**Background**

We clean and maintain coal conveyors at power stations, and we build our own field equipment. Coal that falls from the belts is still shovelled back by hand, beside running machinery. We need a wheeled, two-armed robot that drives along a conveyor: one arm rakes the spilled coal out, the other scoops it up and puts it back on the belt. We will build five a year.

**Goals**

- Each arm lifts 400 kg at its tool coupling, for fallen rollers and covers.
- Each arm's coupling reaches 1.8 m from the arm's base axis.
- The rake reaches a further 1.8 m in, where no arm may follow.
- The scoop holds 12 litres.
- Either tool may snag or push with 600 N without damage.
- The robot travels at 0.3 m/s or more.
- It works for an hour on one charge, with no trailing cable.

**Constraints**

- With its arms off, the carrier passes a gate 1.6 m wide.
- Ready to work, it weighs no more than 1,200 kg, the limit of the plants' goods lifts.
- The conveyor frame carries a rail beside the track, 80 mm wide, with its top 162 mm above the floor. The robot may follow it and lean on it. Some sites have bare floor only.
- Our chargers are 48 V. The draw stays at about 10 kW.
- Coal dust and hosing down: IP66.
- It stops when a person comes within 3 m of it or its tools.
- A lost supply or a burst hose must not drop an arm.
- Cost: 150,000 euro each in parts and labour, and 8,000 euro at most for special tooling over the whole series.
- The builder is a jobbing machine and welding shop. It has no wire-erosion machine, and its hone cannot work a bore that is interrupted.

## Design

**What 400 kg and a snagged rake ask**

Two cases size the arms. The payload is 400 × 9.81 = 3.92 kN at the coupling. The snag is 600 N at the end of a long rake. The payload rules shoulder, elbow and pitch; the snag rules slew, yaw and roll.

**Where two arms fit on one narrow carrier**

| Choice | Option | Result |
|---|---|---|
| Raking arm | **Ahead of the left front wheel** | Carrier 1,375 mm wide; shoulder 378 mm above the floor |
| | Beside the left wheels | 1,590 mm wide: 10 mm left in the gate |
| | On the deck | Shoulder at 1,005 mm, so the rake slopes steeply under the conveyor |
| Power | **One pump, a valve for each axis** | One 9 kW motor serves both arms |
| | Electric joints | Twelve motors and reducers to buy, against the cost aim |
| Shoulder | **Cylinder, 70 mm bore** | Lies inside the upper arm |
| | Vane actuator with the slew unit's bore | Chamber about 235 mm wide instead of 78 |
| Conveyor side | **Rollers on the rail** | Tipping line on the rail, at x = 470 or further out |
| | Wheels alone | Tipping line at x = 214, under an arm axis at x = 216 |

The loading arm stands on the deck, on a 230 mm pipe. The last row matters most: without the rail, every load it holds out over the conveyor works to tip the carrier. Two flanged rollers therefore straddle the rail with 3 mm of play in all, and a switch beside each tells the controller whether the rail is there. As counterweight, battery and power unit lie at the rear left, and the tank on the left.

**Torque, axis by axis**

Both arms are identical, with links of 900 and 577 mm. At full reach the coupling is 2,065 mm from the slew axis, and the rake's edge 2,070 mm further.

| Axis | Worst need | Available at 210 bar |
|---|---|---|
| Slew | 600 N × 4.14 m = 2.5 kNm | 2.75 kNm |
| Shoulder | 3.92 kN × 1.87 m = 7.3 kNm, plus about 1 for the arm | 13.1 kNm in that pose; 3.2 at the top |
| Elbow | 3.92 kN × 1.05 m = 4.1 kNm, plus about 0.3 | 6.85 kNm at best; 4.1 fully open, 2.3 fully folded |
| Pitch | 3.92 kN × 0.47 m = 1.84 kNm | 2.24 kNm |
| Yaw | 600 N × 2.33 m = 1.4 kNm | 2.24 kNm |
| Roll | 600 N × 0.58 m = 0.35 kNm at the blade's top corner; 0.27 at its lower edge | 0.31 kNm |

A vane unit gives 0.92 × 21 MPa × width × (bore² − hub²)/8. For the slew, with 78, 162 and 108 mm, that is 2.75 kNm. The vanes drive their axes directly, so there is no reducer. Pitch and yaw share one unit, which makes four alike in each robot and saves set-ups.

The shoulder cylinder pushes 96 kN at the 250 bar relief, so each of the two pivot bearings sees about 48 kN. In the wrist, oil thrust loads the front bearing with an estimated 108 kN of its 140, so that cover is steel where the others are aluminium.

**A vane chamber without wire erosion or honing**

The fixed vane is one piece with its housing, so no hone can pass it. The chamber is roughed from both faces, finished with the side of a cutter in one holding, and polished. Its vane roots are round, to suit a cutter, and the seal slot is broached. Seal strips wrap the edge and both ends of each vane, so metal runs 0.1 mm clear of metal at the covers.

**Rake and scoop**

The rake is a 50 × 12 mm tube, then two box beams that meet at a 19° knee under a light truss. At the flange weld the snag gives 600 N × 2.04 m / 11,400 mm³ = 107 MPa. The blade is 450 mm wide with a urethane lip. The scoop is 300 mm wide and 210 mm high, and encloses nearly 16 litres.

**Pieces and processes for five a year**

The tooling budget rules out castings and moulds. Everything starts as sheet, plate, bar or tube.

| Pieces | Material | Process |
|---|---|---|
| Side frames, deck, arm mounts | S355 | Laser, weld |
| Beams, posts, pedestal | S355 | Saw, weld |
| Body and hatch sheets, upper arms' back covers | 5052-H32 | Laser; shell and back covers bent |
| Arm side plates, cheeks | 7075-T6 | Rout or mill |
| Vane housings, rotors | 42CrMo4 | Turn, mill, polish |
| Vane covers | 7075-T6; wrist front 42CrMo4 | Turn, mill |
| Fork cheeks | 42CrMo4 | Mill |
| Barrels; pistons and glands; rods | S355; ductile iron; 42CrMo4 | Turn; hone or chrome |
| Manifolds, valve boxes | 6061-T6 | Mill |
| Wheel rims, pivot covers | 6061-T6 | Turn |
| Rake | S355; blade 7075-T6 | Saw, weld; blade laser-cut |
| Scoop | 5052-H32; shank 42CrMo4 | Laser, roll, weld; turn |
| Guide rollers | Acetal | Turn |

Aluminium arms and a 6 mm deck serve the mass limit.

**Oil and cables through turning joints**

Oil enters each arm through a rotary union in the slew unit, so no hose twists through the slew range. It runs in hoses inside the arm and in drillings through the wrist. The bus cable climbs through the hollow slew rotor, and the wrist's cable through the two wrist rotors. At the shoulder the slack of hoses and cables hangs between the cheeks.

A lock plate under each servo valve shuts the oil in when the supply fails, and a burst valve sits in each cylinder port. Needles lower shoulder and elbow without power.

Bought parts include valves, bearings, seals, encoders, wheel motors with brakes, the 9 kW power unit, a 48 V 150 Ah battery, cooler, controller and seven radars.

**Building it and reaching it later**

1. Weld and paint the chassis; hang the cooler and radars; fit battery, motors and wheels.
2. Fit the power unit, tank, valve block and controller, then close the body.
3. Build the vane units and cylinders on the bench, and close each upper arm round its cylinders and forearm.
4. Bolt down the slew units and shoulder brackets, pin the arms on, add the wrists, lay the leads, and close the valve boxes last.
5. Flush, bleed, zero the joints and fit the tools.

A hatch opens the body with both arms in place. The battery lifts straight off its tail tray.

**Check against the brief**

- **400 kg for each arm: missed over much of the range.** On the rail the loading arm should hold 400 kg to 0.9 m and 325 kg at 1.2 m; on bare floor, 110 kg at 0.6 m. The raking arm should hold 215 kg at 1.0 m, to the left only. These are estimates, to be tested. The elbow also falls short at both ends of its range, and the shoulder near its top. Fold-out legs must widen the stance, sized by a tipping sum within the gate and the mass limit. Both cylinders need longer levers or larger bores, at some cost in speed.
- **Reach 1.8 m:** met, 2.07 m.
- **Rake 1.8 m further:** met, 2.07 m.
- **Scoop 12 litres:** met, nearly 16.
- **600 N snag:** slew and wrist hold it at the rake's lower edge, but a fully folded elbow may yield, and so may roll at the blade's top corner. The elbow needs its stronger cylinder, and the roll unit a wider chamber. The structure is to be tested.
- **0.3 m/s:** met, 135°/s × 0.17 m = 0.40 m/s.
- **Gate 1.6 m:** met, 1,375 mm.
- **Rail:** met. The rollers run at 162 mm, with 83 mm between flanges.
- **1,200 kg:** the budget is 900 kg, but the pieces add up to about 1,035. Legs, cylinders, roll units, locks and mount must share the 165 kg left. To be weighed.
- **48 V, about 10 kW:** 9 kW + 24 V × 25 A = 9.6 kW before motor losses. To be tested.
- **One hour:** 48 V × 150 Ah = 7.2 kWh, enough if the average draw stays below 7.2 kW. To be tested.
- **IP66, 3 m stop:** provided for, to be tested. The servo valves, pressure sensors and wheel motors have no IP rating named yet, and must be ordered to IP66.
- **No dropped arm:** missed until pitch and yaw have the locks named below. Lock plates and burst valves are to be tested.
- **Cost and tooling:** not costed. Quotes must be set against the 150,000 and 8,000 euro before release. Identical arms, the shared wrist unit, one pump and stock sections serve them.

Trade-offs I accept, and with them the faults that stay open until they are cured:

- Both arms stretched forward would tip the carrier, so the controller limits them together. The robot may not travel with 400 kg on each arm, nor with any load that needs the legs. These limits run in the controller's safety-rated logic, which must keep the travel drive locked under such loads, and lock the legs too once they are drawn. The joint encoders, pressure sensors and valve boards that feed it are still ordinary ones: they must be doubled or bought safety-rated too, or one false reading could let the carrier tip.
- The pump runs only two axes at full speed.
- The arms have no mechanical brakes, so the tools are set down before switching off. The controller must do this itself: when switched off, it is first to lower both tools until the cylinders' pressures show that they rest, and only then to cut the supply. As vane seals leak, the pitch and yaw axes also need spring-applied locks for power cuts, their size to be worked out.
- The raking arm's mount overhangs the chassis. Its worst weld corner is estimated at 280 MPa in S355, and should be strain-gauged first. It must be ribbed or thickened until that corner, with 400 kg at full reach, stays below yield / 1.5 = 345 / 1.5 = 230 MPa and its weld passes a fatigue sum. The front bar behind it must be worked out with it: that load's 3.92 kN × 2.27 m = 8.9 kNm would twist the 60 mm bar to 198 MPa in shear if it carried this alone, against 335 / 1.5 / √3 = 129 MPa at that thickness, so a thicker mount by itself is no sure cure.

The model that follows doesn't have the legs, the stronger cylinders and roll units, the wrist locks, the stronger mount or the safety-rated sensing yet. These five hold up its release to the shop; the controller's two tasks, travel lock and set-down, aren't in the model either and must work before the first lift.

design.py (build123d, millimetres) builds the pieces and their assembly, and ends with product, the parts list, where each made piece names the folder of its shop programs. Part 1 of 5:

FILE: design.py
"""Two-armed hydraulic coal recovery robot: a wheeled carrier, two six-axis arms, a scraper and a scoop."""

from collections import defaultdict
from contextlib import contextmanager
from math import acos, atan2, cos, degrees, dist, hypot, pi, radians, sin, tan
from types import SimpleNamespace as Sizes

from build123d import *


# ---------------------------------------------------------------- standard sizes
X, Y, Z = Vector(1, 0, 0), Vector(0, 1, 0), Vector(0, 0, 1)
PITCH = {3: 0.5, 4: 0.7, 5: 0.8, 6: 1, 8: 1.25, 10: 1.5, 12: 1.75, 16: 2, 20: 2.5}
CLEAR = {3: 3.4, 4: 4.5, 5: 5.5, 6: 6.6, 8: 9, 10: 11, 12: 13.5, 16: 17.5, 20: 22}
HEAD = {3: 5.5, 4: 7, 5: 8.5, 6: 10, 8: 13, 10: 16, 12: 18, 16: 24, 20: 30}  # ISO 4762
KEY = {3: 2.5, 4: 3, 5: 4, 6: 5, 8: 6, 10: 8, 12: 10, 16: 14, 20: 17}
SINK = {4: 8, 5: 10, 6: 11, 8: 15, 10: 18, 12: 20, 16: 26, 20: 33}
G18, G14 = (9.73, 0.907), (13.16, 1.337)  # ISO 228 oil ports: diameter, pitch
STUD, PORT_TAP = {G18: 8, G14: 12}, {G18: 10, G14: 14.5}  # length of an ISO 1179-2 stud, and of the full thread in its ISO 1179-1 port
PLUG_THREAD, ROD_THREAD = (12, 1), (20, 1.5)
OIL_D, FINE_OIL_D, PORT_RING_D, PORT_RING_DEEP = 6.2, 4.2, 10.2, 1.2
DOWEL_D, DOWEL_L, LEAD_IN, RUN, FIT = 6, 18, 0.5, 0.1, 0.04
PRESS, TIGHT, LIP_SQUEEZE = 0.02, 0.06, 0.13  # interference of bearings and squares, and of bushes; share of its depth by which a sliding seal is squeezed
DIAMOND_D, DIAMOND = 5.97, (2.5, 4.4)  # head of a diamond pin, the second pin of each pair: across its lands, and its half diagonals
EDGE_BREAK = 0.3  # all open cut edges are broken by hand with a belt file before coating; drawn on the large sheets and plates
SEAL_LEAD = 3  # length of the 20 degree cone by which a sliding seal is led on
SEAL_LEAD_D = round(2 * SEAL_LEAD * tan(radians(20)), 1)
WARM_FIT = 0.0005  # interference of a steel ring in aluminium, over its diameter: still tight at 60 C
QUARTERS, SIXTHS, EIGHTHS = range(0, 360, 90), range(0, 360, 60), [22.5 + 45 * k for k in range(8)]

# ---------------------------------------------------------------- arm: axes
SHOULDER_OUT, SHOULDER_UP, UPPER_ARM, FOREARM, CROSS, TOOL_FACE = 195, 215, 900, 577, 212, 258
SLEW_RANGE, SHOULDER_RANGE, ELBOW_RANGE, WRIST_RANGE, ROLL_RANGE = 135, (-32, 88), (-158, -38), 90, 135
# middle: where the slew unit's 270 degrees are centred; free: what the carrier leaves of them. The low arm stands between a wheel and the body's corner.
LOW = Sizes(name="low", base=(-697, -766, 163), middle=-97, free=(-SLEW_RANGE, 95), slew=-32, shoulder=71, elbow=-158, pitch=68, yaw=28, roll=-3)
HIGH = Sizes(name="high", base=(216, 438, 790), middle=5, free=(-SLEW_RANGE, SLEW_RANGE), slew=-17, shoulder=67, elbow=-140, pitch=-21, yaw=15, roll=-17)
BAR, RELIEF_BAR, VALVE_LITRES = 210, 250, 10  # supply, port reliefs, and what a servo valve passes in a minute

# ---------------------------------------------------------------- vane actuators
# rim: width of the housing's rim, which centres each cover and passes the oil's side thrust to its bearing; pad: from the axis to the valve flat
# square: across, corner radius, angle; oil: angles of the supply and the return drilling; rear_end, front_end: screw, radius, angles
# taper: a taper roller bearing's cup width, and the room that its cage needs behind the cup (ISO 355); dust: outside of the dust seal
SLEW = Sizes(name="Slew", od=210, rim=5, pad=99, bore=162, hub=108, vane=24, width=78, root=9.5, bearing=(100, 140, 25), rear=70, rear_leg=58, front=46, front_leg=46,
             ring=170, foot=105, foot_half=105, bolt=10, bolt_r=93.5, bolt_l=130, bolt_sink=10.5, bolts=range(-135, 136, 30), square=(80, 18, 45), way=18.5,
             oil_r=30, oil=(45, -45), cross_d=6, port_r=70, rear_end=(20, 35, QUARTERS), front_end=(10, 22, QUARTERS), foot_screw=10, shim=120, heads_rear=False,
             rear_screws=[(y, z) for y in (-92, -68, 68, 92) for z in (12, 42)], front_screws=[(y, z) for y in (-95, 95) for z in (13, 35)],
             taper=(20, 5), dust=152, grams=1150)
WRIST = Sizes(name="Wrist", od=162, rim=5, pad=73, bore=126, hub=63, vane=16, width=78, root=9.5, bearing=(55, 90, 26), rear=62, rear_leg=32, front=36, front_leg=26,
              ring=110, foot=80, foot_half=58, bolt=6, bolt_r=71.75, bolt_l=120, bolt_sink=6.5, bolts=[a for a in range(-150, 151, 15) if abs(a) != 90],
              square=(42, 6.5, 0), way=12.5, oil_r=15, oil=(90, -90), cross_d=4.2, port_r=55, rear_end=(8, 15, (0, 180)), front_end=(8, 15, (0, 180)),
              foot_screw=8, shim=68, heads_rear=True, rear_screws=[(-49, 22), (49, 22)], front_screws=[(-48, 14), (48, 14)],
              taper=None, dust=102, grams=640)  # full-complement bearings have no cage. The front one takes 108 of its 140 kN at the relief pressure, so its cover is steel
ROLL = Sizes(name="Roll", od=120, rim=2, bore=80, hub=52, vane=12, width=35, root=6.5, bearing=(45, 75, 20), rear=43, front=33, foot=0, pad=0,
             bolt=8, bolt_r=51, bolt_l=120, bolt_sink=8.5, bolts=[22.5 * k for k in range(-7, 8) if abs(k) != 4], square=(38, 8, 0), port_r=37, shim=55,
             taper=(15.5, 4), dust=83, grams=340)
DUST_SUNK, VANE_ROOT, ROLL_FILLET, FITTING = 3, 4.5, 1, (120, 2)  # a dust seal's recess; roots of a rotor's vane and of the roll rotor's flats; angle of the vane and offset at which a rotor goes in
FIXED_VANE, STRIP, SOCKET, BEARING_SUNK, DUST_GAP = 22, (6, 4), 13, 2, 4  # half angle; seal strip depth and width; from a bearing to the next link
END_GAP, END_SLOT, SLOT_LAND = 0.1, 2.5, 3.2  # from a vane to each cover; depth of the seal's slot in its end faces; from that slot to the journal
SHIM, SOCKET_RELIEF = 1, 1  # the shim on each bearing is picked from 0.7 to 1.3, to set the rotor midway without play; a socket's corners are this much sharper
VANE_PLAY, REGISTER = 0.3, 3  # on the rotor's diameters; length of a cover's spigot
RIM_RELIEF, RIM_GAP = 0.3, 74  # the rim stops short, so that a cover bears on the chamber's face alone; its opening at the valve flat
CLOCKING = 90  # angle of the one dowel that clocks each cover; the housing fits one way round only
UNION = ((-8, 10.5), (8, 23.5))  # supply and return groove: y of its drilling, distance from the chamber
UNION_SEALS, SEAL_W, SEAL_H, UNION_W = (15.4, 28.4), 3.15, 2.5, 4.15
FACE_RING, FACE_LAND = (2, 3, 1.5), 1.5  # cord, width and depth of the housing's O-ring groove; from it to the chamber
VALVE, VALVE_PORT, VALVE_SCREWS = (30, 44, 28), 8, [(x, y) for x in (-9, 9) for y in (-17.5, 17.5)]  # the maker's own face: supply at -x +y, return at -x -y
LOCK_PLATE_T, VALVE_FLANGE, VALVE_TAP = 12, 6, 8.5
RELEASE_Z, RELEASE_D = 3.5, 6  # a lock plate's release screw, above the face that it stands on
SENSOR_THREAD, SENSOR_H, SENSOR_AT, SENSOR_POCKET = 6, 18, 23, (16, 8)  # a wrist unit's two pressure sensors: from the valve's middle; half sizes of their room
VALVE_TOP = LOCK_PLATE_T + VALVE[2]
VALVE_PORTS = [(x, y) for x in (-VALVE_PORT, VALVE_PORT) for y in (-VALVE_PORT, VALVE_PORT)]
ROLL_SEAT, ROLL_END, CIRCLIP = 32, 37, (42.5, 52, 1.75)  # the roll unit's rear bearing seat also holds its encoder; DIN 471 45 x 1.75
ROLL_DOWELS = (90, 270)  # a dowel and a diamond pin set the roll unit on the wrist plate, where there is no spigot
ROLL_MOUTH_R, ROLL_OIL_D, ROLL_BORE_RING = 52, 3, 83  # where the slanted ports leave the rear cover, and their size; the O-ring groove round its bore

# ---------------------------------------------------------------- arm: base and shoulder
FLANGE_D, FLANGE_T, BASE_PILOT, BASE_PILOT_H, BASE_FLAT, BASE_PORT_Z = 290, 15, 150, 27, 50, -14
BASE_BOLTS, BASE_SINK, SLEW_HUB = (130, range(0, 360, 45)), 6, 112
SLEW_Z = 87  # rear face of the slew chamber above the flange's underside
SLEW_TOP = SLEW_Z + SLEW.width + SLEW.front
SLEW_CAP, SLEW_CAP_SCREWS, SLEW_CLAMP_H, SLEW_STEP = (168, 56), (77, (60, 180, 300)), 23, 36
SLEW_CLAMP_PLAY = 0.3  # on the rotor's square: the clamp carries no torque, and is set true by a dial gauge before its screws are drawn
SLEW_CAP_SPIGOT = (128, 4)  # bore and length; an O-ring lies round it
BRACKET_STEP, BRACKET_PORT_Y, CHEEK_BAND = SLEW_Z + 10, 12, 3  # top of the bracket's thicker foot; its two fittings; how far a cheek's foot stands out
BRACKET_T, BRACKET_PAD, BRACKET_HALF, BRACKET_SCREWS = 25, 6, 108, [(y, z) for y in (-44, 44) for z in (50, 95, 150, 195)]
BRACKET_DOWELS = [(y, z) for y in (-44, 44) for z in (72, 172)]
CHEEK_IN, CHEEK_OUT, BOSS_D, BOSS_OUT, NOSE_D, NOSE_OUT = 32, 56, 96, 85, 56, 86.5
LUG, LUG_R = (78, -168), 32
PIVOT_D, PIVOT_BEARING, PIVOT_ENDS, PIVOT_SCREW_R, PIVOT_DUST = 45, (45, 75, 40), (-162, 127), 45, (80, 92)
COLLAR_D, COLLAR_H, COLLAR_SPIGOT, PIVOT_CAP_H, END_COVER_H, GRUB_Y, PIVOT_WAY = 108, 33, 76, 45, 32, 70, 16
COLLAR_BORE, PIVOT_LID_T = 66, 10
CAP_PORT_Z, PLUG_FACE = 24, (18, 1)  # height of a cap's breather and of its sight plug; diameter and depth of the plug's spotface
GRUB_FLAT, PIN_LEAD_AT = (14, 1), -24  # width and depth of the flats under set screws; where the lead leaves a pivot pin

# ---------------------------------------------------------------- arm: upper arm
SIDE_IN, SIDE_END, SIDE_OUT, SIDE_R = 87, 108, 116, 55
BACK = [(60, 62), (160, 88), (270, 168), (657, 234), (835, 122)]
BELLY = [(779, -24), (647, 3), (431, -60), (110, -60)]
BACK_T, BACK_HALF, BACK_BEND, BEVEL_ANGLE = 5, SIDE_OUT, 8, 30
CREASES = ((102, 73), (104, -80), (766, -80), (848, 113))  # where the side plate thins toward its ends
BACK_SCREWS = [(0, 50), (1, 68), (2, 50), (2, 190), (2, 345), (3, 35), (3, 180)]  # stretch of the back, distance along it
EDGE_Y, BELLY_WINDOW, BELLY_BRIDGE = 97, 60, (314, 410)
BELLY_T, BELLY_SCREW, BELLY_SCREWS, BELLY_Y = 8, 8, (135, 250, 365), 102  # the belly plate closes the arm's section against the twist of raking
SHOULDER_TRUNNION, ELBOW_TRUNNION, CRANK = (405, 58), (425, -35), (110, -5)
TRUNNION_D, TRUNNION_HEAD, TRUNNION_SCREWS, TRUNNION_FACE = 36, 56, (23, (90, 210, 330)), SIDE_IN - 0.5
HOSE_CLAMP, HOSE_CLAMPS_AT, CLAMP_SCREW_Y = (16, 44, 20), (45, 290), 17
DUCT_PITCH, DUCT_ROWS, DUCT_W, DUCT_T, DUCT_WAY = 81, 40, 100, 10, 56
UPPER_DUCTS, FOREARM_DUCT = [((227, 8), 0, 3), ((655, 98), -24, 4)], ((286, 6), 0, 4)  # middle, slope, pairs of screws

# ---------------------------------------------------------------- cylinders
# spigot: length of the gland's spigot, on which the piston stops; at the shoulder, before the rod reaches the pivot pin
SHOULDER_RAM = Sizes(name="Shoulder", bore=70, tube=80, flange=108, bolt_r=44.5, rear=-128, front=230, rod=339, port=135, feed_r=27, spigot=22.5)
ELBOW_RAM = Sizes(name="Elbow", bore=63, tube=75, flange=100, bolt_r=41, rear=26, front=300, rod=240, port=45, feed_r=24, spigot=18)
ROD_D, PISTON_L, GLAND_T, CAP_SPIGOT, BARREL_COLLAR, BARREL_RING_DEEP = 28, 30, 20, 10, 24, 2.4
RAM_SCREW, RAM_SINK, PORT_FLAT, ELBOW_BAR = 8, 8.5, 1.5, 50
ROD_SEALS, ROD_SEAL_D, PISTON_SEAL, ROD_RELIEF = ((-8, 6), (12, 4.15)), 34, (6, 4), (17.6, 3.15)
EYE_D, EYE_W, EYE_NECK, EYE_STUD, EYE_PIN_D, BUSH_D, BUSH_L, EYE_BUSH_L, EYE_HEAD = 56, 62, 42, 24, 30, 34, 20, 30, 44
TRUNNION_COLLAR, COLLAR_FLAT, TRUNNION_BOSS, BOSS_SPIGOT, ELBOW_CAP_BACK = (120, 94, 52), 56, 46, (30, 4), 25

# ---------------------------------------------------------------- arm: forearm and wrist
FOREARM_END, FOREARM_IN, FOREARM_STEP, FOREARM_HALF, TOP_T = 452, 62, 138, 116, 6
FOREARM_TOP = [(FOREARM_END, 74), (80, 74), (-20, 52), (-52, 20)]
FOREARM_UNDER = [(-52, -25, 20), (-20, -53, 20), (30, -53, 20), (100, -40, 20), (159, -80, 20), (281, -88, 20), (FOREARM_END, -84)]
FOREARM_PLAN = [(76, CHEEK_OUT), (133, 84), (254, 84), (288, FOREARM_HALF)]
TOP_SCREWS = [(x, way * y) for x, y in ((112, 48), (205, 73), (305, 102), (425, 102)) for way in (-1, 1)]
TOP_WINDOW, FOREARM_BOX_X, END_HALF, END_SCREWS = (150, 232, 60), 322, 84, [(y, z) for y in (-100, 100) for z in (-58, 58)]
END_DOWELS = [(y, z) for y in (-100, 100) for z in (-35, 35)]
CONDUIT, CONDUIT_X, CONDUIT_SCREWS = (38, 140, 22), 426, ((10, -20), (10, 20))
FORK_IN, FORK_T, FORK_R, FORK_FOOT, FORK_SCREW, FORK_OIL = 90, 24, 55, 92, 38, (7.8, 17)
FORK_DOWEL, FORK_RING, FORK_DUST = (26, 6), (8.5, 11.7), (94, 106)  # across and up the foot; bore and seat of its O-rings; seal under the box
FORK_MID = (WRIST.width + WRIST.front - WRIST.rear) / 2  # the fork's middle, from the rear face of the wrist chamber
CROSS_HALF, CROSS_OIL, CABLE_WAY = 120, (11, 110), 6.5
WRIST_CAP, WRIST_CAP_SCREWS = (104, 42), (44, (60, 180, 300))
WRIST_BOX, WRIST_BOX_Y, WRIST_BOX_SCREWS = (-60, 110, 60, 29), 116, ((95, -43), (95, 43))  # from x, to x, half width, height
WRIST_LID_SCREWS = [(-53, -40), (-53, 40), (70, -55), (70, 55)]
WRIST_PLATE, WRIST_NOTCH = (80, 118, 60, -78), (68, 26)  # from x, to x, half width, back edge; the roll valve's face and half width
LEAD_WAY, VALVE_POCKET, WRIST_SINK = (23, 16), 34, 12  # y of the lead groove, z of the roll encoder's lead; depth of the yaw valve's pocket
COUPLING_D, COUPLING_H, TOOL_CIRCLE, TOOL_PILOT, TOOL_PILOT_DEEP, TOOL_PIN = 100, 30, 80, 50, 6, (8, 20, 30)  # ISO 9409-1-80-6-M8; pin: diameter, length, angle

COUPLING_SCREW = Sizes(d=20, length=40, head=40.3)  # ISO 10642

# ---------------------------------------------------------------- arm: valve boxes and electrics
BOX, BOX_WALLS, BOX_FOOT, LID_T, LID_BOSS, BOX_GASKET = (165, 160, 60), (9, 15), 10, 8, 5, (1, 1.2)  # gasket: fitted, free
BOX_SCREWS = [(x, y) for x in (-56, 0, 56) for y in (-75, 75)]
LID_SCREWS = [(x, y) for x in (-78, 78) for y in (-30, 30)] + [(x, y) for x in (-73, -26, 26, 73) for y in (-73, 73)]
BOARD, BOARD_CORNER, BOARD_SCREWS = (120, 100, 1.6), 3, [(x, y) for x in (-55, 55) for y in (-45, 45)]
MANIFOLD_H, MANIFOLD_AT, MANIFOLD_VALVES, MANIFOLD_WORK_Y = 68, 124, (-32, 32), 35
MANIFOLD_SCREWS, MANIFOLD_FEEDS = [(x, y) for x in (-70, 70) for y in (-58, 58)], ((-46, 8), (-24, -8), (8, 8), (40, -8))
NEEDLE = Sizes(d=8, z=34, thread=12, seat=51)  # the four lowering needles: height on the manifold, and depth of thread and seat
MANIFOLD_CABLE, MANIFOLD_WINDOW, FOREARM_CABLE = (-52, 36), (130, 100), (362, 30)
PLUGS = {"bus in": (-53, -18), "bus out": (-53, 18), "valve 1": (-42, -43), "valve 2": (-32, -43), "valve 3": (-22, -43), "encoder 1": (-6, -43),
         "encoder 2": (13, -43), "encoder 3": (32, -43), "pressure 1": (-36, 43), "pressure 2": (-12, 43), "pressure 3": (12, 43), "pressure 4": (36, 43)}  # sockets on the board
PLUG_H, TERMINALS_X = 8, 72
BIG_RING, SMALL_RING, RING_T, READ_HEAD, READ_SCREWS = (64, 80), (22, 38), 5, (16, 28, 8), ((4, -10.5), (4, 10.5))
RING_SUNK, RING_SPIGOT = 1, 3  # a big ring is centred in a recess, a small one on a spigot

# ---------------------------------------------------------------- tools
TOOL_FLANGE_T, TOOL_NECK, TOOL_NECK_D = 12, 32, 60  # a tapered neck takes the shank's butt weld away from the flange
TOOL_FORCE = 600  # what the controller lets a blade or lip push with; raking and digging take half of it
SHANK, SHANK_END, BEAM, BEAM_FROM, BEAM_TO, KNEE_T, BEAM_COLLAR_T = (50, 12), 450, (70, 60, 3), 390, 880, 12, 6
KNEE_ANGLE, REACH_BEAM, REACH_L = 19, (50, BEAM[1], BEAM[2]), 1158  # the side walls of both beams are in line across the knee plate
SEAT_L, SEAT_T, SEAT_SCREWS, GUSSET = 300, 12, [(x, y) for x in (-15, 15, 130, 255) for y in (-13, 13)], (180, 240, 4)
STRUT_D, NODE, NODE_D, NODE_W, HEEL_X, STRUT_FOOT, STRUT_Y = 14, (805, 148), 28, 48, 560, 742, 15
KNEE_LUG, KNEE_LUG_AT = (28, 10, 5), (34, 8)  # diameter, hole, thickness; along the reach beam and above its middle
BLADE, BLADE_LIP, BLADE_SCREWS = (450, 240, 6), (45, 10, 8), range(35, 450, 95)  # lip: height, overhang, thickness
SCOOP_SHANK, SCOOP_TILT = (SHANK[0], 25, 543), 15
SCOOP_BOSS, SCOOP_SPIGOT = (60, 40), 30
SCOOP_PAD, SCOOP_SCREWS = (5, 145, 12), [(x, y) for x in (-14, 14) for y in (-14, 14)]  # pad: from and to behind the mouth, thickness
COAL = (56, 60, 44)
SCOOP_W, SCOOP_H, SCOOP_FLAT, SCOOP_T, SCOOP_MOUTH = 300, 210, 195, 4, 40
SCOOP_LIP = Sizes(ahead=5, wedge=45, tongue=20, under=5, edge=0.8, screws=range(-120, 121, 80))

# ---------------------------------------------------------------- carrier
WHEEL_D, WHEEL_W, RIM_D, RIM_WALL, WEB, WHEEL_SCREW_R = 340, 128, 290, 7, (50, 64), 74
AXLE_Z, FRONT_Y, REAR_Y, WHEEL_GAP = WHEEL_D / 2, -390, 570, 12
HUB_D, HUB_FLANGE, HUB_FLANGE_T, HUB_END = 115, 176, 16, 60
HUB_CAP_H, HUB_CAP_SCREWS = 70, (49, (0, 120, 240))
CORNERS, MOTOR_D, MOTOR_L, MOTOR_SCREW_R, MOTOR_PORT = (45, 135, 225, 315), 130, 220, 76, 25
FRAME_X, FRAME_T, FRAME_Y, FRAME_Z, TUBE = (-612, 65), 15, (-590, 730), (115, 175), (60, 60, 4)
CROSS_TUBES, POSTS_X, FLOOR_T, PANEL_T = (-560, -90, 315, 700), (-410, 35), 2, 2
FRAME_BELLY, REAR_WEB, HEAVY, ARM_TUBE = 85, (380, 640), (100, 60, 6), (45, 45, 6)
BODY, BODY_Z, BODY_T, DECK_T, GASKET_T, RIM_BAR = (900, 1300, 340), 440, 3, 6, 2, (25, 8)
DECK_Z = BODY_Z + DECK_T
BODY_BEND, GASKET_SQUEEZE, RIM_SCREWS = 4, 0.5, ((-480, 0, 480), (-160, 160))
RIM_X, RIM_Y = [size / 2 - BODY_T - RIM_BAR[0] / 2 for size in BODY[:2]]
BODY_SCREWS = [(x, y) for x in (-RIM_X, RIM_X) for y in RIM_SCREWS[0]] + [(x, y) for x in RIM_SCREWS[1] for y in (-RIM_Y, RIM_Y)]
PEDESTAL, MOUNT_T, DECK_BEAM_L, MOUNT_CHANNEL = (230, 6), 25, 800, (112, 70)
LOW_MOUNT_T = 30  # it overhangs the chassis, and is bevelled and welded to it right through
PEDESTAL_HOLES, PEDESTAL_HOLE_Z, SLEW_STOP = (250, 270, 290), 120, (30, 40, 55)
HATCH, HATCH_T = [(-390, -590), (390, -590), (390, 240), (10, 240), (10, 590), (-390, 590)], 3
HATCH_FRAME, MOUNT_SEAL = (16, 25, 8), (288, 330, 3)  # frame: outside and inside the hatch's edge, thickness
PULLS_AT, PULL_CUP, PULL_WALL, PULL_SLOT = ((-55, -330), (-55, 170)), (126, 70, 26), 3, (110, 30)  # about the hatch's centre of mass
LIGHT, FRONT_BEAMS, FRONT_X, FRONT_Z, FRONT_ARMS = (45, 45, 3), (-747.5, -627.5), (-480, 290), 85, (-457.5, -76.5)
STOP_POST_X, STOP_POST_H, SKID_T, PANEL_Y, WHEEL_GUARD = -62, 141, 3, (-530, -290), (195, 250, 110)  # guard: half length, height above the axle, corner
SKIRT_X, SKIRT_Y, SKIRT_Z, SKIRT_T = 317, (-137, 423), 124, 3
GUIDE_X, GUIDE_Y, GUIDE_Z, GUIDE_BEAM = 470, (-480, 676), 275, (100, 45, 3)
ROLLERS_Y, ROLLER_Z, ROLLER_D, ROLLER_PIN, ROLLER_LUG = (-427, 614), 188, 52, 20, (96, 10)
ROLLER_FLANGE = (90, 8)  # they straddle a rail 80 wide on the conveyor's frame
GUARD, GUARD_T, GUARD_BLOCK_Y = [(-738, 160), (-108, 190), (-165, 380), (-785, 335)], 2.5, -220
GROMMETS, GROMMET_D = {"Front deck seal": (-20, -420), "Rear deck seal": (-40, 160), "Battery lead seal": (-75, -100), "Drive seal": (20, 125), "Return seal": (-70, 85)}, 60
STOP_BUTTONS, STOP_HOLE = [((-200, BODY[1] / 2, 620), Y), ((-BODY[0] / 2, -500, 620), -X)], 22.5
ANTENNA_AT, ANTENNA = (70, 605), (50, 20)  # on the body's top, under the sweep of the high arm
# Bought units: middle, half spacing of the four feet, size of the case. The heavy ones lie to the rear and left, against the weight of the arms
POWER_UNIT = Sizes(at=(-258, 438), feet=(100, 101), size=(320, 190, 210))
TANK = Sizes(at=(-265, -20), feet=(110, 225), size=(300, 420, 270))
CONTROLLER = Sizes(at=(170, -130), feet=(100, 125), size=(280, 220, 180))
VALVE_BLOCK = Sizes(at=(170, 130), feet=(60, 75), size=(160, 120, 140))
ACCUMULATOR = Sizes(at=(-260, -370), feet=(80, 72), size=(280, 120, 130))
COOLER = Sizes(at=(-185, 430), feet=(140, 87), size=(420, 150, 210))
BATTERY = Sizes(at=(-455, 895), feet=(272, 100), size=(520, 280, 240))
TILT_SENSOR = Sizes(at=(250, -330), feet=(24, 32), size=(60, 40, 30))
RADAR, UNIT_FOOT, PUMP_D = Sizes(feet=(24, 32), size=(70, 40, 32)), 4, 105
# Place of each radar, and the way it looks, from +x. Each field overlaps the next by 25 degrees or more, and two see past the low arm, one on each side
RADARS = [((128, -570), 245), ((220, -552), 315), ((155, -455), 20), ((255, 465), 60), ((150, 570), 120), ((-365, 20), 160), ((-360, 190), 220)]
RAIL_SWITCH, RAIL_SWITCHES_Y = Sizes(feet=(24, 10), size=(30, 30, 100)), (ROLLERS_Y[0] + 65, ROLLERS_Y[1] - 65)  # 13 above the rail, beside each roller
OIL_SENSOR_AT, OIL_SENSOR_H = (TANK.size[0] / 2, -150, 60), 40  # on the tank
TRAY, TRAY_WINDOW, TRAY_ARMS = (570, 290, 5), 200, (-580, -260)
PUMP_HOSE_D, RETURN_HOSE_D = 16, 18  # DN10 and DN12, for the pump's whole flow
# Split cable seals: the hole, the length, and x, y and diameter of each lead through it
CABLE_SEALS = {
    "Front deck seal": (GROMMET_D, DECK_T, [(18, 0, 10), (-18, 0, 10), (0, 18, 4), (0, -18, 5), (0, 9, 4), (0, 0, 4), (0, -9, 4)]),
    "Rear deck seal": (GROMMET_D, DECK_T, [(18, 0, 10), (13, 13, 10), (0, 18, 10), (-13, 13, 10),
                                           (0, -18, 4), (13, -13, 4), (0, -7, 4), (-4, 2, 4), (4, 2, 4)]),
    "Drive seal": (GROMMET_D, DECK_T, [(20, -6, 10), (20, 6, 10), (8, -6, 10), (8, 6, 10), (-12, -4, 4), (-20, 0, 4), (-12, 6, 4), (-5, 7, 4), (-4, -2, 4)]),
    "Battery lead seal": (GROMMET_D, DECK_T, [(0, -10, 14), (0, 10, 14)]),
    "Return seal": (GROMMET_D, DECK_T, [(13, 0, RETURN_HOSE_D), (-13, 0, RETURN_HOSE_D)]),
    "Pedestal grommet": (25, PEDESTAL[1], [(0, 0, 14)]),
    "Manifold seal": (20, 10, [(6, -2.5, 2.5), (6, 2.5, 2.5), (2, -6.5, 2.5), (2, 6.5, 2.5), (-4, 3, 5), (-4, -3, 5)]),
    "Forearm seal": (24, TOP_T, [(-4, -4, 5), (-5, 6, 2.5), (0, 7, 2.5), (6, 2, 4), (2, -7, 2), (6, -4, 2)]),
    "Base seal": (SLEW.way, 12, [(0, 0, 5)]),
    "Slew cap seal": (12, 8, [(0, 1.5, 5), (0, -3, 2.5)]),
    "Pivot pin seal": (10, 8, [(0, 0, 2.5)]),
    "Pitch box seal": (16, 4, [(-1, 2.5, 2.5), (-1, -2, 4)]),
    "Yaw box seal": (16, 4, [(2, -3, 2), (2, 0, 2), (2, 3, 2), (-2, 0, 2), (-2, 3, 2)]),
    "Fork seal": (CABLE_WAY, 8, [(0, 0, 4)]),
    "Roll lead seal": (6, 8, [(0, 0, 2)]),
}


# ================================================================ features
HOLE_CHART = []  # every hole of the pieces built so far, for the shop's drilling programs


def polar(r, angle):
    return r * cos(radians(angle)), r * sin(radians(angle))


def circle_of(r, angles, z=0):
    return [(*polar(r, a), z) for a in angles]


def on_z(points, z):
    return [(x, y, z) for x, y in points]


def side(y=0):
    """The plane at y for side outlines (x, z); its normal is -y."""
    return Plane.XZ.offset(-y)


def outline(points):
    """A face from corners (u, v) or (u, v, radius)."""
    if sum(a[0] * b[1] - a[1] * b[0] for a, b in zip(points, [*points[1:], points[0]])) < 0:
        points = points[::-1]
    with BuildSketch(mode=Mode.PRIVATE) as sketch:
        Polygon(*[p[:2] for p in points], align=None)
        for p in points:
            if len(p) > 2:
                fillet(sketch.vertices().sort_by_distance((*p[:2], 0))[0], p[2])
    return sketch.sketch.face()


def rounded(u0, u1, v0, v1, r=0):
    return outline([(u, v, r) if r else (u, v) for u, v in ((u0, v0), (u1, v0), (u1, v1), (u0, v1))])


def slot(a, b, width):
    with BuildSketch(mode=Mode.PRIVATE) as sketch:
        with Locations(((a[0] + b[0]) / 2, (a[1] + b[1]) / 2)):
            SlotCenterToCenter(dist(a, b), width, rotation=degrees(atan2(b[1] - a[1], b[0] - a[0])))
    return sketch.sketch.face()


def turn(points, mode=Mode.ADD):
    """Revolves corners (diameter, z) or (diameter, z, chamfer) about z."""
    corners = []
    for before, p, after in zip([points[-1], *points], points, [*points[1:], points[0]]):
        here = Vector(p[0] / 2, p[1])
        corners += [here + (Vector(q[0] / 2, q[1]) - here).normalized() * p[2] for q in (before, after)] if len(p) > 2 else [here]
    revolve(Plane.XZ * outline([(c.X, c.Y) for c in corners]), Axis.Z, mode=mode)


def groove(inner, outer, z, width):
    turn([(inner, z), (outer, z), (outer, z + width), (inner, z + width)], Mode.SUBTRACT)


def cut(face, amount):
    extrude(face, amount=amount, mode=Mode.SUBTRACT)


def break_edges(thickness):
    """Chamfers the cut edges on both faces of a flat or bent sheet."""
    normals = defaultdict(list)
    for face in faces():
        for edge in face.edges():
            normals[edge].append(face.normal_at(edge @ 0.5))
    square = [edge for edge, meeting in normals.items() if abs(meeting[0].dot(meeting[-1])) < 0.1]
    chamfer([edge for edge in square if abs(edge.length - thickness) > 0.01], EDGE_BREAK)


def sink_holes(points, along, steps, tip=0, **kind):
    """Holes that enter at the points; steps are (diameter, depth) from the mouth inward."""
    with BuildPart(mode=Mode.PRIVATE) as tool:
        turn([(0, 0), *steps, (0, steps[-1][1] + tip)])
    with Locations(*[Plane(p, z_dir=along) for p in points]):
        add(tool.part, mode=Mode.SUBTRACT)
    HOLE_CHART.extend(dict(at=tuple(Vector(p)), along=tuple(along), **kind) for p in points)


def drill(points, along, d, depth, finish=None):
    sink_holes(points, along, [(d, 0), (d, depth)], d=d, depth=depth, finish=finish)


def drill_to_point(points, along, d, depth):
    """An oil way whose 118 degree point comes near another."""
    sink_holes(points, along, [(d, 0), (d, depth)], 0.3 * d, d=d, depth=depth, finish=None)


def ream(points, along, d, depth, lead_in=False):
    mouth = [(d + 2 * LEAD_IN, 0), (d, LEAD_IN)] if lead_in else [(d, 0)]
    sink_holes(points, along, [*mouth, (d, depth)], d=d, depth=depth, finish="ream" if d <= 25 else "bore", lead_in=lead_in)


def spotface(points, along, d, depth):
    drill(points, along, d, depth, "flat")


def tap(points, along, thread, depth, through=False):
    d, pitch = thread if isinstance(thread, tuple) else (thread, PITCH[thread])
    core, deep = round(d - pitch + 0.001, 1), depth if through else depth + 3 * pitch
    steps = [(d, 0), (d, depth)] + ([] if through else [(core, depth), (core, deep)])
    sink_holes(points, along, steps, d=core, depth=deep, finish="tap", tap=d, pitch=pitch, tap_depth=depth, through=through)


def fitting_port(points, along, size):
    tap(points, along, size, PORT_TAP[size])


def counterbore(points, along, d, depth, sunk):
    drill(points, along, CLEAR[d], depth)
    spotface(points, along, SINK[d], sunk)


def countersink(points, along, d, depth):
    mouth = round(2.24 * d + 0.1, 1)
    sink_holes(points, along, [(mouth, 0), (CLEAR[d], (mouth - CLEAR[d]) / 2), (CLEAR[d], depth)], d=CLEAR[d], depth=depth, finish="countersink", mouth=mouth)


def oil_port(points, along, depth, d=OIL_D, drilled=drill, seat=PORT_RING_D):
    """A drilling with the seat for a face O-ring."""
    drilled(points, along, d, depth)
    spotface(points, along, seat, PORT_RING_DEEP)


def warm_seat(outer):
    """The bore for a bearing's outer ring in aluminium."""
    return outer - round(WARM_FIT * outer, 2)


def offset_corners(points, gaps):
    """Corners of a polygon whose sides are each moved to their left by a gap."""
    sides = []
    for a, b, gap in zip(points, [*points[1:], points[0]], gaps):
        way = (Vector(b[:2]) - Vector(a[:2])).normalized()
        sides.append((Vector(a[:2]) + Z.cross(way) * gap, way))
    return [tuple(p + u * ((q - p).cross(v).Z / u.cross(v).Z))[:2] for (p, u), (q, v) in zip([sides[-1], *sides], sides)]


def turns_left(a, b, c):
    return (b[0] - a[0]) * (c[1] - b[1]) - (b[1] - a[1]) * (c[0] - b[0]) > 0


def bends(path, thickness, radius):
    """The corners of a path, with the radii of a sheet that lies on its left."""
    return [path[0], *[(*b, radius + thickness * turns_left(a, b, c)) for a, b, c in zip(path, path[1:], path[2:])], path[-1]]


def folded(path, thickness, radius):
    """The section of a bent sheet that lies on the left of a path."""
    ends = [tuple(Vector(p) + Z.cross((Vector(b) - Vector(a)).normalized()) * thickness)[:2] for p, a, b in ((path[0], *path[:2]), (path[-1], *path[-2:]))]
    far = [ends[0], *offset_corners(path, [thickness] * len(path))[1:-1], ends[1]]
    return outline(bends(path, thickness, radius) + bends(far[::-1], thickness, radius))


def along_back(stretch, distance, y=0, up=0):
    """A place on the back of the upper arm: x along it, z out of it."""
    a, b = BACK[stretch], BACK[stretch + 1]
    return Pos(a[0], y, a[1]) * Rot(0, -degrees(atan2(b[1] - a[1], b[0] - a[0])), 0) * Pos(distance, 0, up)


def z_of(place):
    return place.z_axis.direction


def other_hand(part):
    with BuildPart() as piece:
        add(mirror(part, Plane.XZ, mode=Mode.PRIVATE))
    return piece.part


def read_head_holes(place, ring):
    return [(place * Pos(ring[1] / 2 + x, y)).position for x, y in READ_SCREWS]


# ================================================================ vane actuators: z along the rotor, 0 at the chamber's rear face, foot toward -x
def dowel_holes(s, z, angles=(CLOCKING,)):
    return circle_of(s.bolt_r, angles, z)


def port_holes(s, z):
    return [(-s.port_r, y, z) for y in (-VALVE_PORT, VALVE_PORT)]


def sensor_holes(s):
    return [(-s.pad, y, s.width / 2 + SENSOR_AT) for y in (-VALVE_PORT, VALVE_PORT)]


def register_d(s):
    """Outside the bolts, which so clamp within the seat."""
    return s.od - 2 * s.rim


def face_groove_d(s):
    return s.bore + 2 * (FACE_LAND + FACE_RING[1])


def seal_reach(s, moving):
    """Radii between which a vane's seal runs along its end faces: to the hub seal on the rotor, to the face ring on the housing."""
    return (s.bearing[0] / 2 + SLOT_LAND, s.bore / 2) if moving else (s.hub / 2, face_groove_d(s) / 2 - FACE_RING[0])


def slot_ends(s, moving):
    """x of the two ends of the seal's slot in a vane's end face."""
    inner, outer = seal_reach(s, moving)
    return (inner + STRIP[1] / 2, outer) if moving else (-inner, STRIP[1] / 2 - outer)


def end_slots(s, moving):
    start, end = slot_ends(s, moving)
    for z in (0, s.width - END_SLOT):
        cut(Pos(Z=z) * slot((start, 0), (end, 0), STRIP[1]), END_SLOT)


def vane_housing(s):
    """The centre housing with its fixed vane."""
    rim = REGISTER - RIM_RELIEF
    pad, middle, seat, low, high = -s.pad, s.width / 2, register_d(s), -rim, s.width + rim
    _, groove_w, groove_deep = FACE_RING
    with BuildPart() as housing:
        turn([(0, 0), (seat, 0), (seat, low, LEAD_IN), (s.od, low, LEAD_IN), (s.od, high, LEAD_IN), (seat, high, LEAD_IN), (seat, s.width), (0, s.width)])
        with BuildSketch():
            Circle(s.bore / 2)
            Polygon((0, 0), polar(s.od, 180 - FIXED_VANE), polar(s.od, 180 + FIXED_VANE), align=None, mode=Mode.SUBTRACT)
            fillet(vertices().filter_by(lambda v: v.X < -1), s.root)
            Circle(s.hub / 2 + 0.2)
            add(rounded(-s.hub / 2 - STRIP[0], 0, -STRIP[1] / 2, STRIP[1] / 2))
        extrude(amount=s.width, mode=Mode.SUBTRACT)
        for z in (0, s.width - groove_deep):
            groove(face_groove_d(s) - 2 * groove_w, face_groove_d(s), z, groove_deep)
        end_slots(s, moving=False)
        for way in (-1, 1):  # channels from the valve's work ports to each side of the fixed vane
            cut(Pos(Z=s.width - 3 if s.foot else 0) * slot((-s.port_r, way * VALVE_PORT), polar(s.port_r - 2, 180 - way * 31), 5), 3)
        for z, way in ((s.width, -Z), (0, Z)):
            drill(circle_of(s.bolt_r, s.bolts, z), way, CLEAR[s.bolt], middle + 1)
            ream(dowel_holes(s, z), way, DOWEL_D, DOWEL_L / 2)
        if s.foot:
            cut(Pos(Z=low) * rounded(-s.od, pad, -s.od, s.od), high - low)
            for z in (low, s.width):  # the rims end square beside the flat
                cut(Pos(Z=z) * rounded(-s.od, 0, -RIM_GAP / 2, RIM_GAP / 2), rim)
            drill([(pad, y, middle + x) for x, y in VALVE_PORTS], X, FINE_OIL_D, -pad - s.port_r + 1)
            drill(port_holes(s, 0), Z, FINE_OIL_D, middle - VALVE_PORT + 1)
            drill(port_holes(s, s.width), -Z, FINE_OIL_D, middle - VALVE_PORT + 1)
            tap([(pad, y, middle + x) for x, y in VALVE_SCREWS], X, 4, VALVE_TAP)
        if s is WRIST:
            tap(sensor_holes(s), X, SENSOR_THREAD, 7)
            drill(sensor_holes(s), X, FINE_OIL_D, -pad - s.port_r + 1)
    return housing.part


def rotor_ends(s):
    """z of the rotor's rear end, its two journal shoulders and its front end."""
    rear, front = (BEARING_SUNK - SHIM - s.rear if s.foot else -ROLL_END), s.width + s.front - BEARING_SUNK + SHIM
    return rear - SOCKET * bool(s.foot), rear + 0.3 * bool(s.foot), front - 0.3, front + SOCKET


def stub_d(s):
    """A rotor's ends pass through the lips of its seals."""
    return s.bearing[0] + PRESS - SEAL_LEAD_D


def rotor_square(s, play=0, relief=0):
    half = (s.square[0] + play) / 2
    return Rot(0, 0, s.square[2]) * rounded(-half, half, -half, half, s.square[1] - relief)


def rotor_socket(s, z, way, play=-PRESS):
    """A socket from z, up or down. Those that carry torque are pressed on, and bear on the square's flats alone."""
    cut(Pos(Z=z) * rotor_square(s, play, SOCKET_RELIEF), way * SOCKET)
    mouth = [Pos(Z=z + way * (LEAD_IN - rise)) * rotor_square(s, play + 2 * rise, SOCKET_RELIEF - rise) for rise in (0, LEAD_IN)]
    loft(mouth, ruled=True, mode=Mode.SUBTRACT)


def oil_holes(s, z):
    """Supply and return, in the rotor's rear end."""
    return circle_of(s.oil_r, s.oil, z)


def end_screws(end, z):
    return circle_of(*end[1:], z)


def ring_spigot(z, way):
    """Centres a small encoder ring."""
    d, end = SMALL_RING[0] - FIT, z + way * RING_SPIGOT
    turn([(0, z), (d, z), (d, end, 0.3), (0, end)])


def vane_rotor(s):
    """A one-piece rotor, whose vane's seal wraps its tip and both ends. Two drillings carry supply and return from the union grooves to its rear face."""
    shaft, stub, (rear_end, rear, front, front_end) = s.bearing[0] + PRESS, stub_d(s), rotor_ends(s)
    with BuildPart() as rotor:
        turn([(0, rear), (stub, rear), (shaft, rear + SEAL_LEAD), (shaft, front - SEAL_LEAD), (stub, front), (0, front)])
        with BuildSketch(Plane.XY.offset(END_GAP)):
            Circle(s.hub / 2)
            add(rounded(0, s.bore, -s.vane / 2, s.vane / 2))
            fillet(vertices().filter_by(lambda v: 0 < v.X < s.hub / 2), VANE_ROOT)
            Circle((s.bore - VANE_PLAY) / 2, mode=Mode.INTERSECT)
            add(rounded(s.bore / 2 - STRIP[0], s.bore, -STRIP[1] / 2, STRIP[1] / 2), mode=Mode.SUBTRACT)
        extrude(amount=s.width - 2 * END_GAP)
        end_slots(s, moving=True)
        if s.foot:
            with BuildSketch(Plane.XY.offset(rear_end), Plane.XY.offset(front)):
                add(rotor_square(s))
                Circle(stub / 2, mode=Mode.INTERSECT)
            extrude(amount=front_end - front)
            groove(0, s.way, rear_end, front_end - rear_end)
            for (_, z), mouth, angle in zip(UNION, oil_holes(s, rear_end), s.oil):
                drill_to_point([mouth], Z, OIL_D, -rear_end - z + 2)
                drill_to_point(circle_of(shaft / 2, [angle], -z), -Vector(polar(1, angle)), s.cross_d, shaft / 2 - s.oil_r)
            for end, z, way in ((s.rear_end, rear_end, Z), (s.front_end, front_end, -Z)):
                tap(end_screws(end, z), way, end[0], 1.5 * end[0] + 4)
        else:
            turn([(0, front), (stub, front), (stub, front_end), (0, front_end)])
            for angle in QUARTERS:
                flat = Rot(0, 0, angle) * (side() * rounded(s.square[0] / 2, s.hub, front, front_end + SOCKET, ROLL_FILLET))
                extrude(flat, amount=s.hub, both=True, mode=Mode.SUBTRACT)
            groove(CIRCLIP[0], s.hub, ROLL_SEAT - s.rear - s.bearing[2] - SHIM, -CIRCLIP[2] - RUN)
            ring_spigot(rear, -1)
            tap([(0, 0, front_end)], -Z, COUPLING_SCREW.d, 33)
    return rotor.part


def hub_seal_d(s):
    """The hub seal covers the hub's end, and laps the seals of both vanes."""
    return s.hub + 1


def cover_bore(s, rear, length, seals, seat, recess=None, steel=False):
    """Spigot, hub seal's corner, grooves and bearing seat of a cover; recess: diameter and depth of a seal's seat at its mouth."""
    (shaft, outer, _), spigot = s.bearing, register_d(s) - RUN
    bore, relief = outer - PRESS if steel else warm_seat(outer), length - seat - (s.taper[1] if s.taper else 1)
    mouth = length - recess[1] if recess else length
    turn([(0, 0), (spigot, 0, 0.3), (spigot, REGISTER), (0, REGISTER)])
    turn([(0, 0), (shaft + VANE_PLAY, 0), (shaft + VANE_PLAY, relief), (outer - 8, relief), (outer - 8, length - seat),
          (bore, length - seat), (bore, mouth - LEAD_IN), (bore + 2 * LEAD_IN, mouth), (0, mouth)], Mode.SUBTRACT)
    if recess:
        groove(0, recess[0], mouth, recess[1])
    groove(shaft, hub_seal_d(s), 0, SEAL_W)
    for z in seals:
        groove(shaft, shaft + 2 * SEAL_H, z, SEAL_W)
    ream(dowel_holes(s, 0, [-CLOCKING if rear else CLOCKING]), Z, DOWEL_D, DOWEL_L / 2 + 0.5)  # the rear cover lies turned over


def headed_leg(s):
    """Length of the leg of the cover in which the through-bolts' heads lie."""
    return s.rear_leg if s.heads_rear else s.front_leg


def footed_cover(s, rear):
    """A cover with a leg; z runs outward from the chamber. The rear one holds the rotary union."""
    length, leg, screws = (s.rear, s.rear_leg, s.rear_screws) if rear else (s.front, s.front_leg, s.front_screws)
    reach, face = degrees(atan2(s.foot_half, -s.foot) - acos(s.od / 2 / hypot(s.foot, s.foot_half))), REGISTER
    with BuildPart() as cover:
        with BuildSketch(Plane.XY.offset(face)):
            Circle(s.od / 2)
            add(outline([polar(s.od / 2, reach), (-s.foot, s.foot_half), (-s.foot, -s.foot_half), polar(s.od / 2, -reach)]))
            add(rounded(-s.foot, s.od, -s.od, s.od), mode=Mode.INTERSECT)
        extrude(amount=leg - face)
        if length > leg:
            turn([(0, leg), (s.ring, leg), (s.ring, length, 1), (0, length)])
        recess = (s.bearing[1] + 2 * FACE_RING[1], FACE_RING[2]) if s is SLEW and not rear else (s.dust, DUST_SUNK)
        cover_bore(s, rear, length, UNION_SEALS if rear else (), s.bearing[2] + BEARING_SUNK, recess, steel=s is WRIST and not rear)
        tap([(-s.foot, y, z) for y, z in screws], X, s.foot_screw, 2.2 * s.foot_screw)
        if rear == s.heads_rear:
            counterbore(circle_of(s.bolt_r, s.bolts, leg), -Z, s.bolt, leg, s.bolt_sink)
        else:
            spotface(circle_of(s.bolt_r, s.bolts), Z, CLEAR[s.bolt], face)  # the threads start below the seat, and raise no burr on it
            tap(circle_of(s.bolt_r, s.bolts, face), Z, s.bolt, s.bolt_l + s.bolt_sink - s.width - headed_leg(s) - face + 2)
        if rear:
            for y, z in UNION:
                groove(s.bearing[0], s.bearing[0] + 6, z - UNION_W / 2, UNION_W)
                oil_port([(-s.foot, y, z)], X, s.foot - s.bearing[0] / 2 - 1.5, drilled=drill_to_point)
                oil_port([(-s.port_r, y, 0)], Z, z, FINE_OIL_D)
        elif s is SLEW:
            tap(circle_of(*SLEW_CAP_SCREWS, length), -Z, 5, 12)
    return cover.part


def roll_cover(rear):
    s, length, face = ROLL, ROLL.rear if rear else ROLL.front, REGISTER
    with BuildPart() as cover:
        turn([(0, face), (s.od, face, LEAD_IN), (s.od, length, 1), (0, length)])
        cover_bore(s, rear, length, (), ROLL_SEAT if rear else s.bearing[2] + BEARING_SUNK, None if rear else (s.dust, DUST_SUNK))
        if rear:
            drill(circle_of(s.bolt_r, s.bolts, length), -Z, CLEAR[s.bolt], length)
            ream(dowel_holes(s, length, ROLL_DOWELS), -Z, DOWEL_D, DOWEL_L / 2 + 0.5)
            for x, y, _ in port_holes(s, 0):  # slanted outward, so that the O-rings on their mouths lie clear of the bore
                slant = Vector(ROLL_MOUTH_R + x, 0, -length)
                for mouth, way in ((Vector(-ROLL_MOUTH_R, y, length), slant.normalized()), (Vector(x, y, 0), -slant.normalized())):
                    drill([mouth - way], way, ROLL_OIL_D, slant.length / 2 + 2)
        else:
            counterbore(circle_of(s.bolt_r, s.bolts, length), -Z, s.bolt, length, s.bolt_sink)
    return cover.part


def make_slew_housing():
    return vane_housing(SLEW)

def make_slew_rotor():
    return vane_rotor(SLEW)


def make_slew_rear_cover():
    return footed_cover(SLEW, True)


def make_slew_front_cover():
    return footed_cover(SLEW, False)


def make_wrist_housing():
    return vane_housing(WRIST)


def make_wrist_rotor():
    return vane_rotor(WRIST)


def make_wrist_rear_cover():
    return footed_cover(WRIST, True)


def make_wrist_front_cover():
    return footed_cover(WRIST, False)


def make_roll_housing():
    return vane_housing(ROLL)


def make_roll_rotor():
    return vane_rotor(ROLL)


def make_roll_rear_cover():
    return roll_cover(True)


def make_roll_front_cover():
    return roll_cover(False)


# ================================================================ base and shoulder
SOCKET_FLOOR = SLEW_Z + rotor_ends(SLEW)[0]
BRACKET_X = SLEW.foot + BRACKET_T
BRACKET_FIXINGS = [(y, SLEW_Z - z) for y, z in SLEW.rear_screws], [(y, SLEW_Z + SLEW.width + z) for y, z in SLEW.front_screws]
BRACKET_PORTS = [(y, SLEW_Z - z) for y, z in UNION]
BRACKET_FITTINGS = [(BRACKET_X, way * BRACKET_PORT_Y, z) for way, (_, z) in zip((-1, 1), BRACKET_PORTS)]
BASE_PORTS = [(BASE_FLAT, y, BASE_PORT_Z) for _, y, _ in oil_holes(SLEW, 0)]


def make_base_flange():
    hub_top = SOCKET_FLOOR + SOCKET
    with BuildPart() as flange:
        turn([(BASE_PILOT, -BASE_PILOT_H, 1), (BASE_PILOT, 0), (FLANGE_D, 0, 1), (FLANGE_D, FLANGE_T, 1), (SLEW_HUB, FLANGE_T),
              (SLEW_HUB, hub_top, LEAD_IN), (SLEW.way, hub_top), (SLEW.way, -BASE_PILOT_H)])
        rotor_socket(SLEW, hub_top, -1)
        cut(rounded(BASE_FLAT, BASE_PILOT, -BASE_PILOT, BASE_PILOT), -BASE_PILOT_H)
        counterbore(circle_of(*BASE_BOLTS, FLANGE_T), -Z, 12, FLANGE_T, BASE_SINK)
        drill(end_screws(SLEW.rear_end, -BASE_PILOT_H), Z, CLEAR[SLEW.rear_end[0]], BASE_PILOT_H + SOCKET_FLOOR)
        with Locations(*end_screws(SLEW.rear_end, -BASE_PILOT_H)):
            Cylinder(SINK[SLEW.rear_end[0]] / 2, 2 * BASE_SINK, mode=Mode.SUBTRACT)
        oil_port(oil_holes(SLEW, SOCKET_FLOOR), -Z, SOCKET_FLOOR - BASE_PORT_Z + 1, drilled=drill_to_point)
        fitting_port(BASE_PORTS, -X, G14)
        drill_to_point(BASE_PORTS, -X, OIL_D, BASE_FLAT - oil_holes(SLEW, 0)[0][0] + 1)
    return flange.part


def make_slew_clamp():
    """Draws the two taper bearings together and carries the encoder ring"""
    recess, floor = BIG_RING[1] + FIT, SLEW_CLAMP_H - RING_SUNK
    with BuildPart() as clamp:
        turn([(SLEW.way, 0), (SLEW_HUB, 0, LEAD_IN), (SLEW_HUB, SLEW_CLAMP_H, LEAD_IN), (recess, SLEW_CLAMP_H), (recess, floor), (SLEW.way, floor, 1)])
        rotor_socket(SLEW, 0, 1, SLEW_CLAMP_PLAY)
        drill(end_screws(SLEW.front_end, floor), -Z, CLEAR[10], floor - SOCKET)
    return clamp.part


SLEW_HEAD = Pos(Z=SLEW_STEP) * Rot(180, 0, 0)
SLEW_CABLE, SLEW_VENT = (-SLEW_CAP[0] / 2, 24, 44), Vector(polar(1, 35))
SLEW_BREATHER = SLEW_VENT * SLEW_CAP[0] / 2 + Z * CAP_PORT_Z


def make_slew_cap():
    (d, h), (bore, deep), spigot = SLEW_CAP, SLEW_CAP_SPIGOT, SLEW.bearing[1] - 2 * RUN
    with BuildPart() as cap:
        turn([(bore, -deep, LEAD_IN), (spigot, -deep, LEAD_IN), (spigot, 0), (d, 0, LEAD_IN), (d, h, 2), (0, h), (0, h - 5), (64, h - 5), (64, SLEW_STEP), (bore, SLEW_STEP)])
        counterbore(circle_of(*SLEW_CAP_SCREWS, h), -Z, 5, h, 6)
        tap(read_head_holes(SLEW_HEAD, BIG_RING), Z, 3, 6)
        drill([SLEW_CABLE], X, CABLE_SEALS["Slew cap seal"][0], d / 2 - 10)
        tap([SLEW_BREATHER], -SLEW_VENT, 8, 10)
        drill([SLEW_BREATHER], -SLEW_VENT, 4, d / 2 - 59)
    return cap.part


def make_shoulder_plate():
    """Joins the legs of both slew covers and carries the two cheeks; x, y, z as on the turret."""
    low, valve = SLEW_Z - SLEW.rear_leg, SLEW_Z + SLEW.width / 2
    with BuildPart() as plate:
        extrude(Plane.YZ.offset(SLEW.foot) * rounded(-BRACKET_HALF, BRACKET_HALF, low, SLEW_TOP, 4), amount=BRACKET_T)
        for a, b in ((-BRACKET_HALF, -CHEEK_OUT - 0.5), (CHEEK_OUT + 0.5, BRACKET_HALF)):
            extrude(Plane.YZ.offset(BRACKET_X) * rounded(a, b, low, BRACKET_STEP, 4), amount=BRACKET_PAD)
        cut(Plane.YZ.offset(SLEW.foot) * rounded(-27, 27, valve - 20, valve + 20, 7), BRACKET_T)
        counterbore([(BRACKET_X + BRACKET_PAD, y, z) for y, z in BRACKET_FIXINGS[0]], -X, 10, BRACKET_T + BRACKET_PAD, 11)
        counterbore([(BRACKET_X, y, z) for y, z in BRACKET_FIXINGS[1]], -X, 10, BRACKET_T, 10)
        counterbore([(SLEW.foot, y, z) for y, z in BRACKET_SCREWS], X, 12, BRACKET_T, 13)
        ream([(BRACKET_X, y, z) for y, z in BRACKET_DOWELS], -X, DOWEL_D, DOWEL_L / 2)
        fitting_port(BRACKET_FITTINGS, -X, G14)
        drill_to_point([(SLEW.foot, y, z) for y, z in BRACKET_PORTS], X, OIL_D, 8.5)
    return plate.part


def pivot_boss(grub):
    """The boss that holds a pivot pin on the left side, with a set screw from the direction grub."""
    with Locations(side(CHEEK_OUT)):
        Cylinder(BOSS_D / 2, BOSS_OUT - CHEEK_OUT, align=(Align.CENTER, Align.CENTER, Align.MAX))
        Cylinder(PIVOT_DUST[0] / 2, BOSS_OUT + 1 - CHEEK_OUT, align=(Align.CENTER, Align.CENTER, Align.MAX))
        Cylinder(NOSE_D / 2, NOSE_OUT - CHEEK_OUT, align=(Align.CENTER, Align.CENTER, Align.MAX))
    ream([(0, NOSE_OUT, 0)], -Y, PIVOT_D + PRESS + FIT, NOSE_OUT - CHEEK_IN, lead_in=True)
    tap([grub * BOSS_D / 2 + Y * GRUB_Y], -grub, 10, (BOSS_D - PIVOT_D) / 2 + 1, through=True)


def make_shoulder_cheek_left():
    back, foot = BRACKET_X - SHOULDER_OUT, SLEW_Z - SLEW.rear_leg - SHOULDER_UP
    on_lug = lambda angle: tuple(a + b for a, b in zip(LUG, polar(LUG_R, angle)))
    with BuildPart() as cheek:
        with BuildSketch(side(CHEEK_OUT)) as shape:
            add(outline([(back, foot), (-15, foot, 20), on_lug(262), on_lug(34), (50, -60, 30), (50, 20, 20), (20, 50, 20), (-25, 50, 20), (back, SLEW_TOP - SHOULDER_UP)]))
            with Locations(LUG):
                Circle(LUG_R)
        extrude(amount=CHEEK_OUT - CHEEK_IN)
        with BuildSketch(side(CHEEK_OUT)):  # the thicker foot, from the shoulder plate to the lug
            add(shape.sketch_local)
            add(rounded(back + BRACKET_PAD + 0.5, UPPER_ARM, -SHOULDER_UP, BRACKET_STEP - SHOULDER_UP), mode=Mode.INTERSECT)
            with Locations(LUG):
                Circle(EYE_HEAD / 2 + 3, mode=Mode.SUBTRACT)
        extrude(amount=-CHEEK_BAND)
        pivot_boss(-Z)
        ream([(LUG[0], CHEEK_OUT, LUG[1])], -Y, EYE_PIN_D, CHEEK_OUT - CHEEK_IN, lead_in=True)
        tap([(back, y, z - SHOULDER_UP) for y, z in BRACKET_SCREWS if y > 0], X, 12, 26)
        ream([(back, y, z - SHOULDER_UP) for y, z in BRACKET_DOWELS if y > 0], X, DOWEL_D, DOWEL_L / 2 + 0.5)
    return cheek.part


def make_shoulder_cheek_right():
    return other_hand(make_shoulder_cheek_left())


def grub_flats(d, z, width):
    """Two opposite flats, for set screws along y."""
    for way in (-1, 1):
        cut(Pos(Z=z) * rounded(-d, d, way * (d / 2 - GRUB_FLAT[1]), way * d), width)


def make_pivot_pin():
    """The encoder's lead runs down its middle, and leaves between the cheeks"""
    with BuildPart() as pin:
        turn([(0, PIVOT_ENDS[0]), (PIVOT_D + PRESS, PIVOT_ENDS[0], 1), (PIVOT_D + PRESS, PIVOT_ENDS[1], 1), (0, PIVOT_ENDS[1])])
        ring_spigot(PIVOT_ENDS[0], -1)
        for z in (-GRUB_Y, GRUB_Y):
            grub_flats(PIVOT_D, z - GRUB_FLAT[0] / 2, GRUB_FLAT[0])
        drill([Z * (PIVOT_ENDS[0] - RING_SPIGOT)], Z, PIVOT_WAY, RING_SPIGOT - PIVOT_ENDS[0] + PIN_LEAD_AT + 8)
        drill([Z * PIVOT_ENDS[1]], -Z, PIVOT_WAY, PIVOT_ENDS[1])  # lightens the other half; blind, to keep grease from the lead
        drill([((PIVOT_D + PRESS) / 2, 0, PIN_LEAD_AT)], -X, CABLE_SEALS["Pivot pin seal"][0], PIVOT_D / 2)
    return pin.part


def bearing_recess():
    """Corners of the seat in which a collar or cover backs a pivot bearing's outer row, and keeps its ring in"""
    seat, deep = warm_seat(PIVOT_BEARING[1]), NOSE_OUT + PIVOT_BEARING[2] - SIDE_END
    return [(COLLAR_BORE, deep), (seat, deep), (seat, 0, LEAD_IN), (COLLAR_D, 0, LEAD_IN)]


def make_pivot_collar():
    with BuildPart() as collar:
        turn([*bearing_recess(), (COLLAR_D, 10), (COLLAR_D - 4, 12), (COLLAR_D - 4, COLLAR_H, LEAD_IN), (COLLAR_SPIGOT - RUN, COLLAR_H),
              (COLLAR_SPIGOT - RUN, COLLAR_H + 12, LEAD_IN), (COLLAR_BORE, COLLAR_H + 12)])
        grub_flats(COLLAR_SPIGOT, COLLAR_H + 2, 10)
        counterbore(circle_of(PIVOT_SCREW_R, SIXTHS, COLLAR_H), -Z, 6, COLLAR_H, 8)
    return collar.part


def make_pivot_end_cover():
    with BuildPart() as cover:
        turn([*bearing_recess(), (COLLAR_D, 14), (COLLAR_D - 4, 16), (COLLAR_D - 4, END_COVER_H, LEAD_IN), (COLLAR_BORE, END_COVER_H, LEAD_IN)])
        drill(circle_of(PIVOT_SCREW_R, SIXTHS, END_COVER_H), -Z, CLEAR[6], END_COVER_H)
    return cover.part
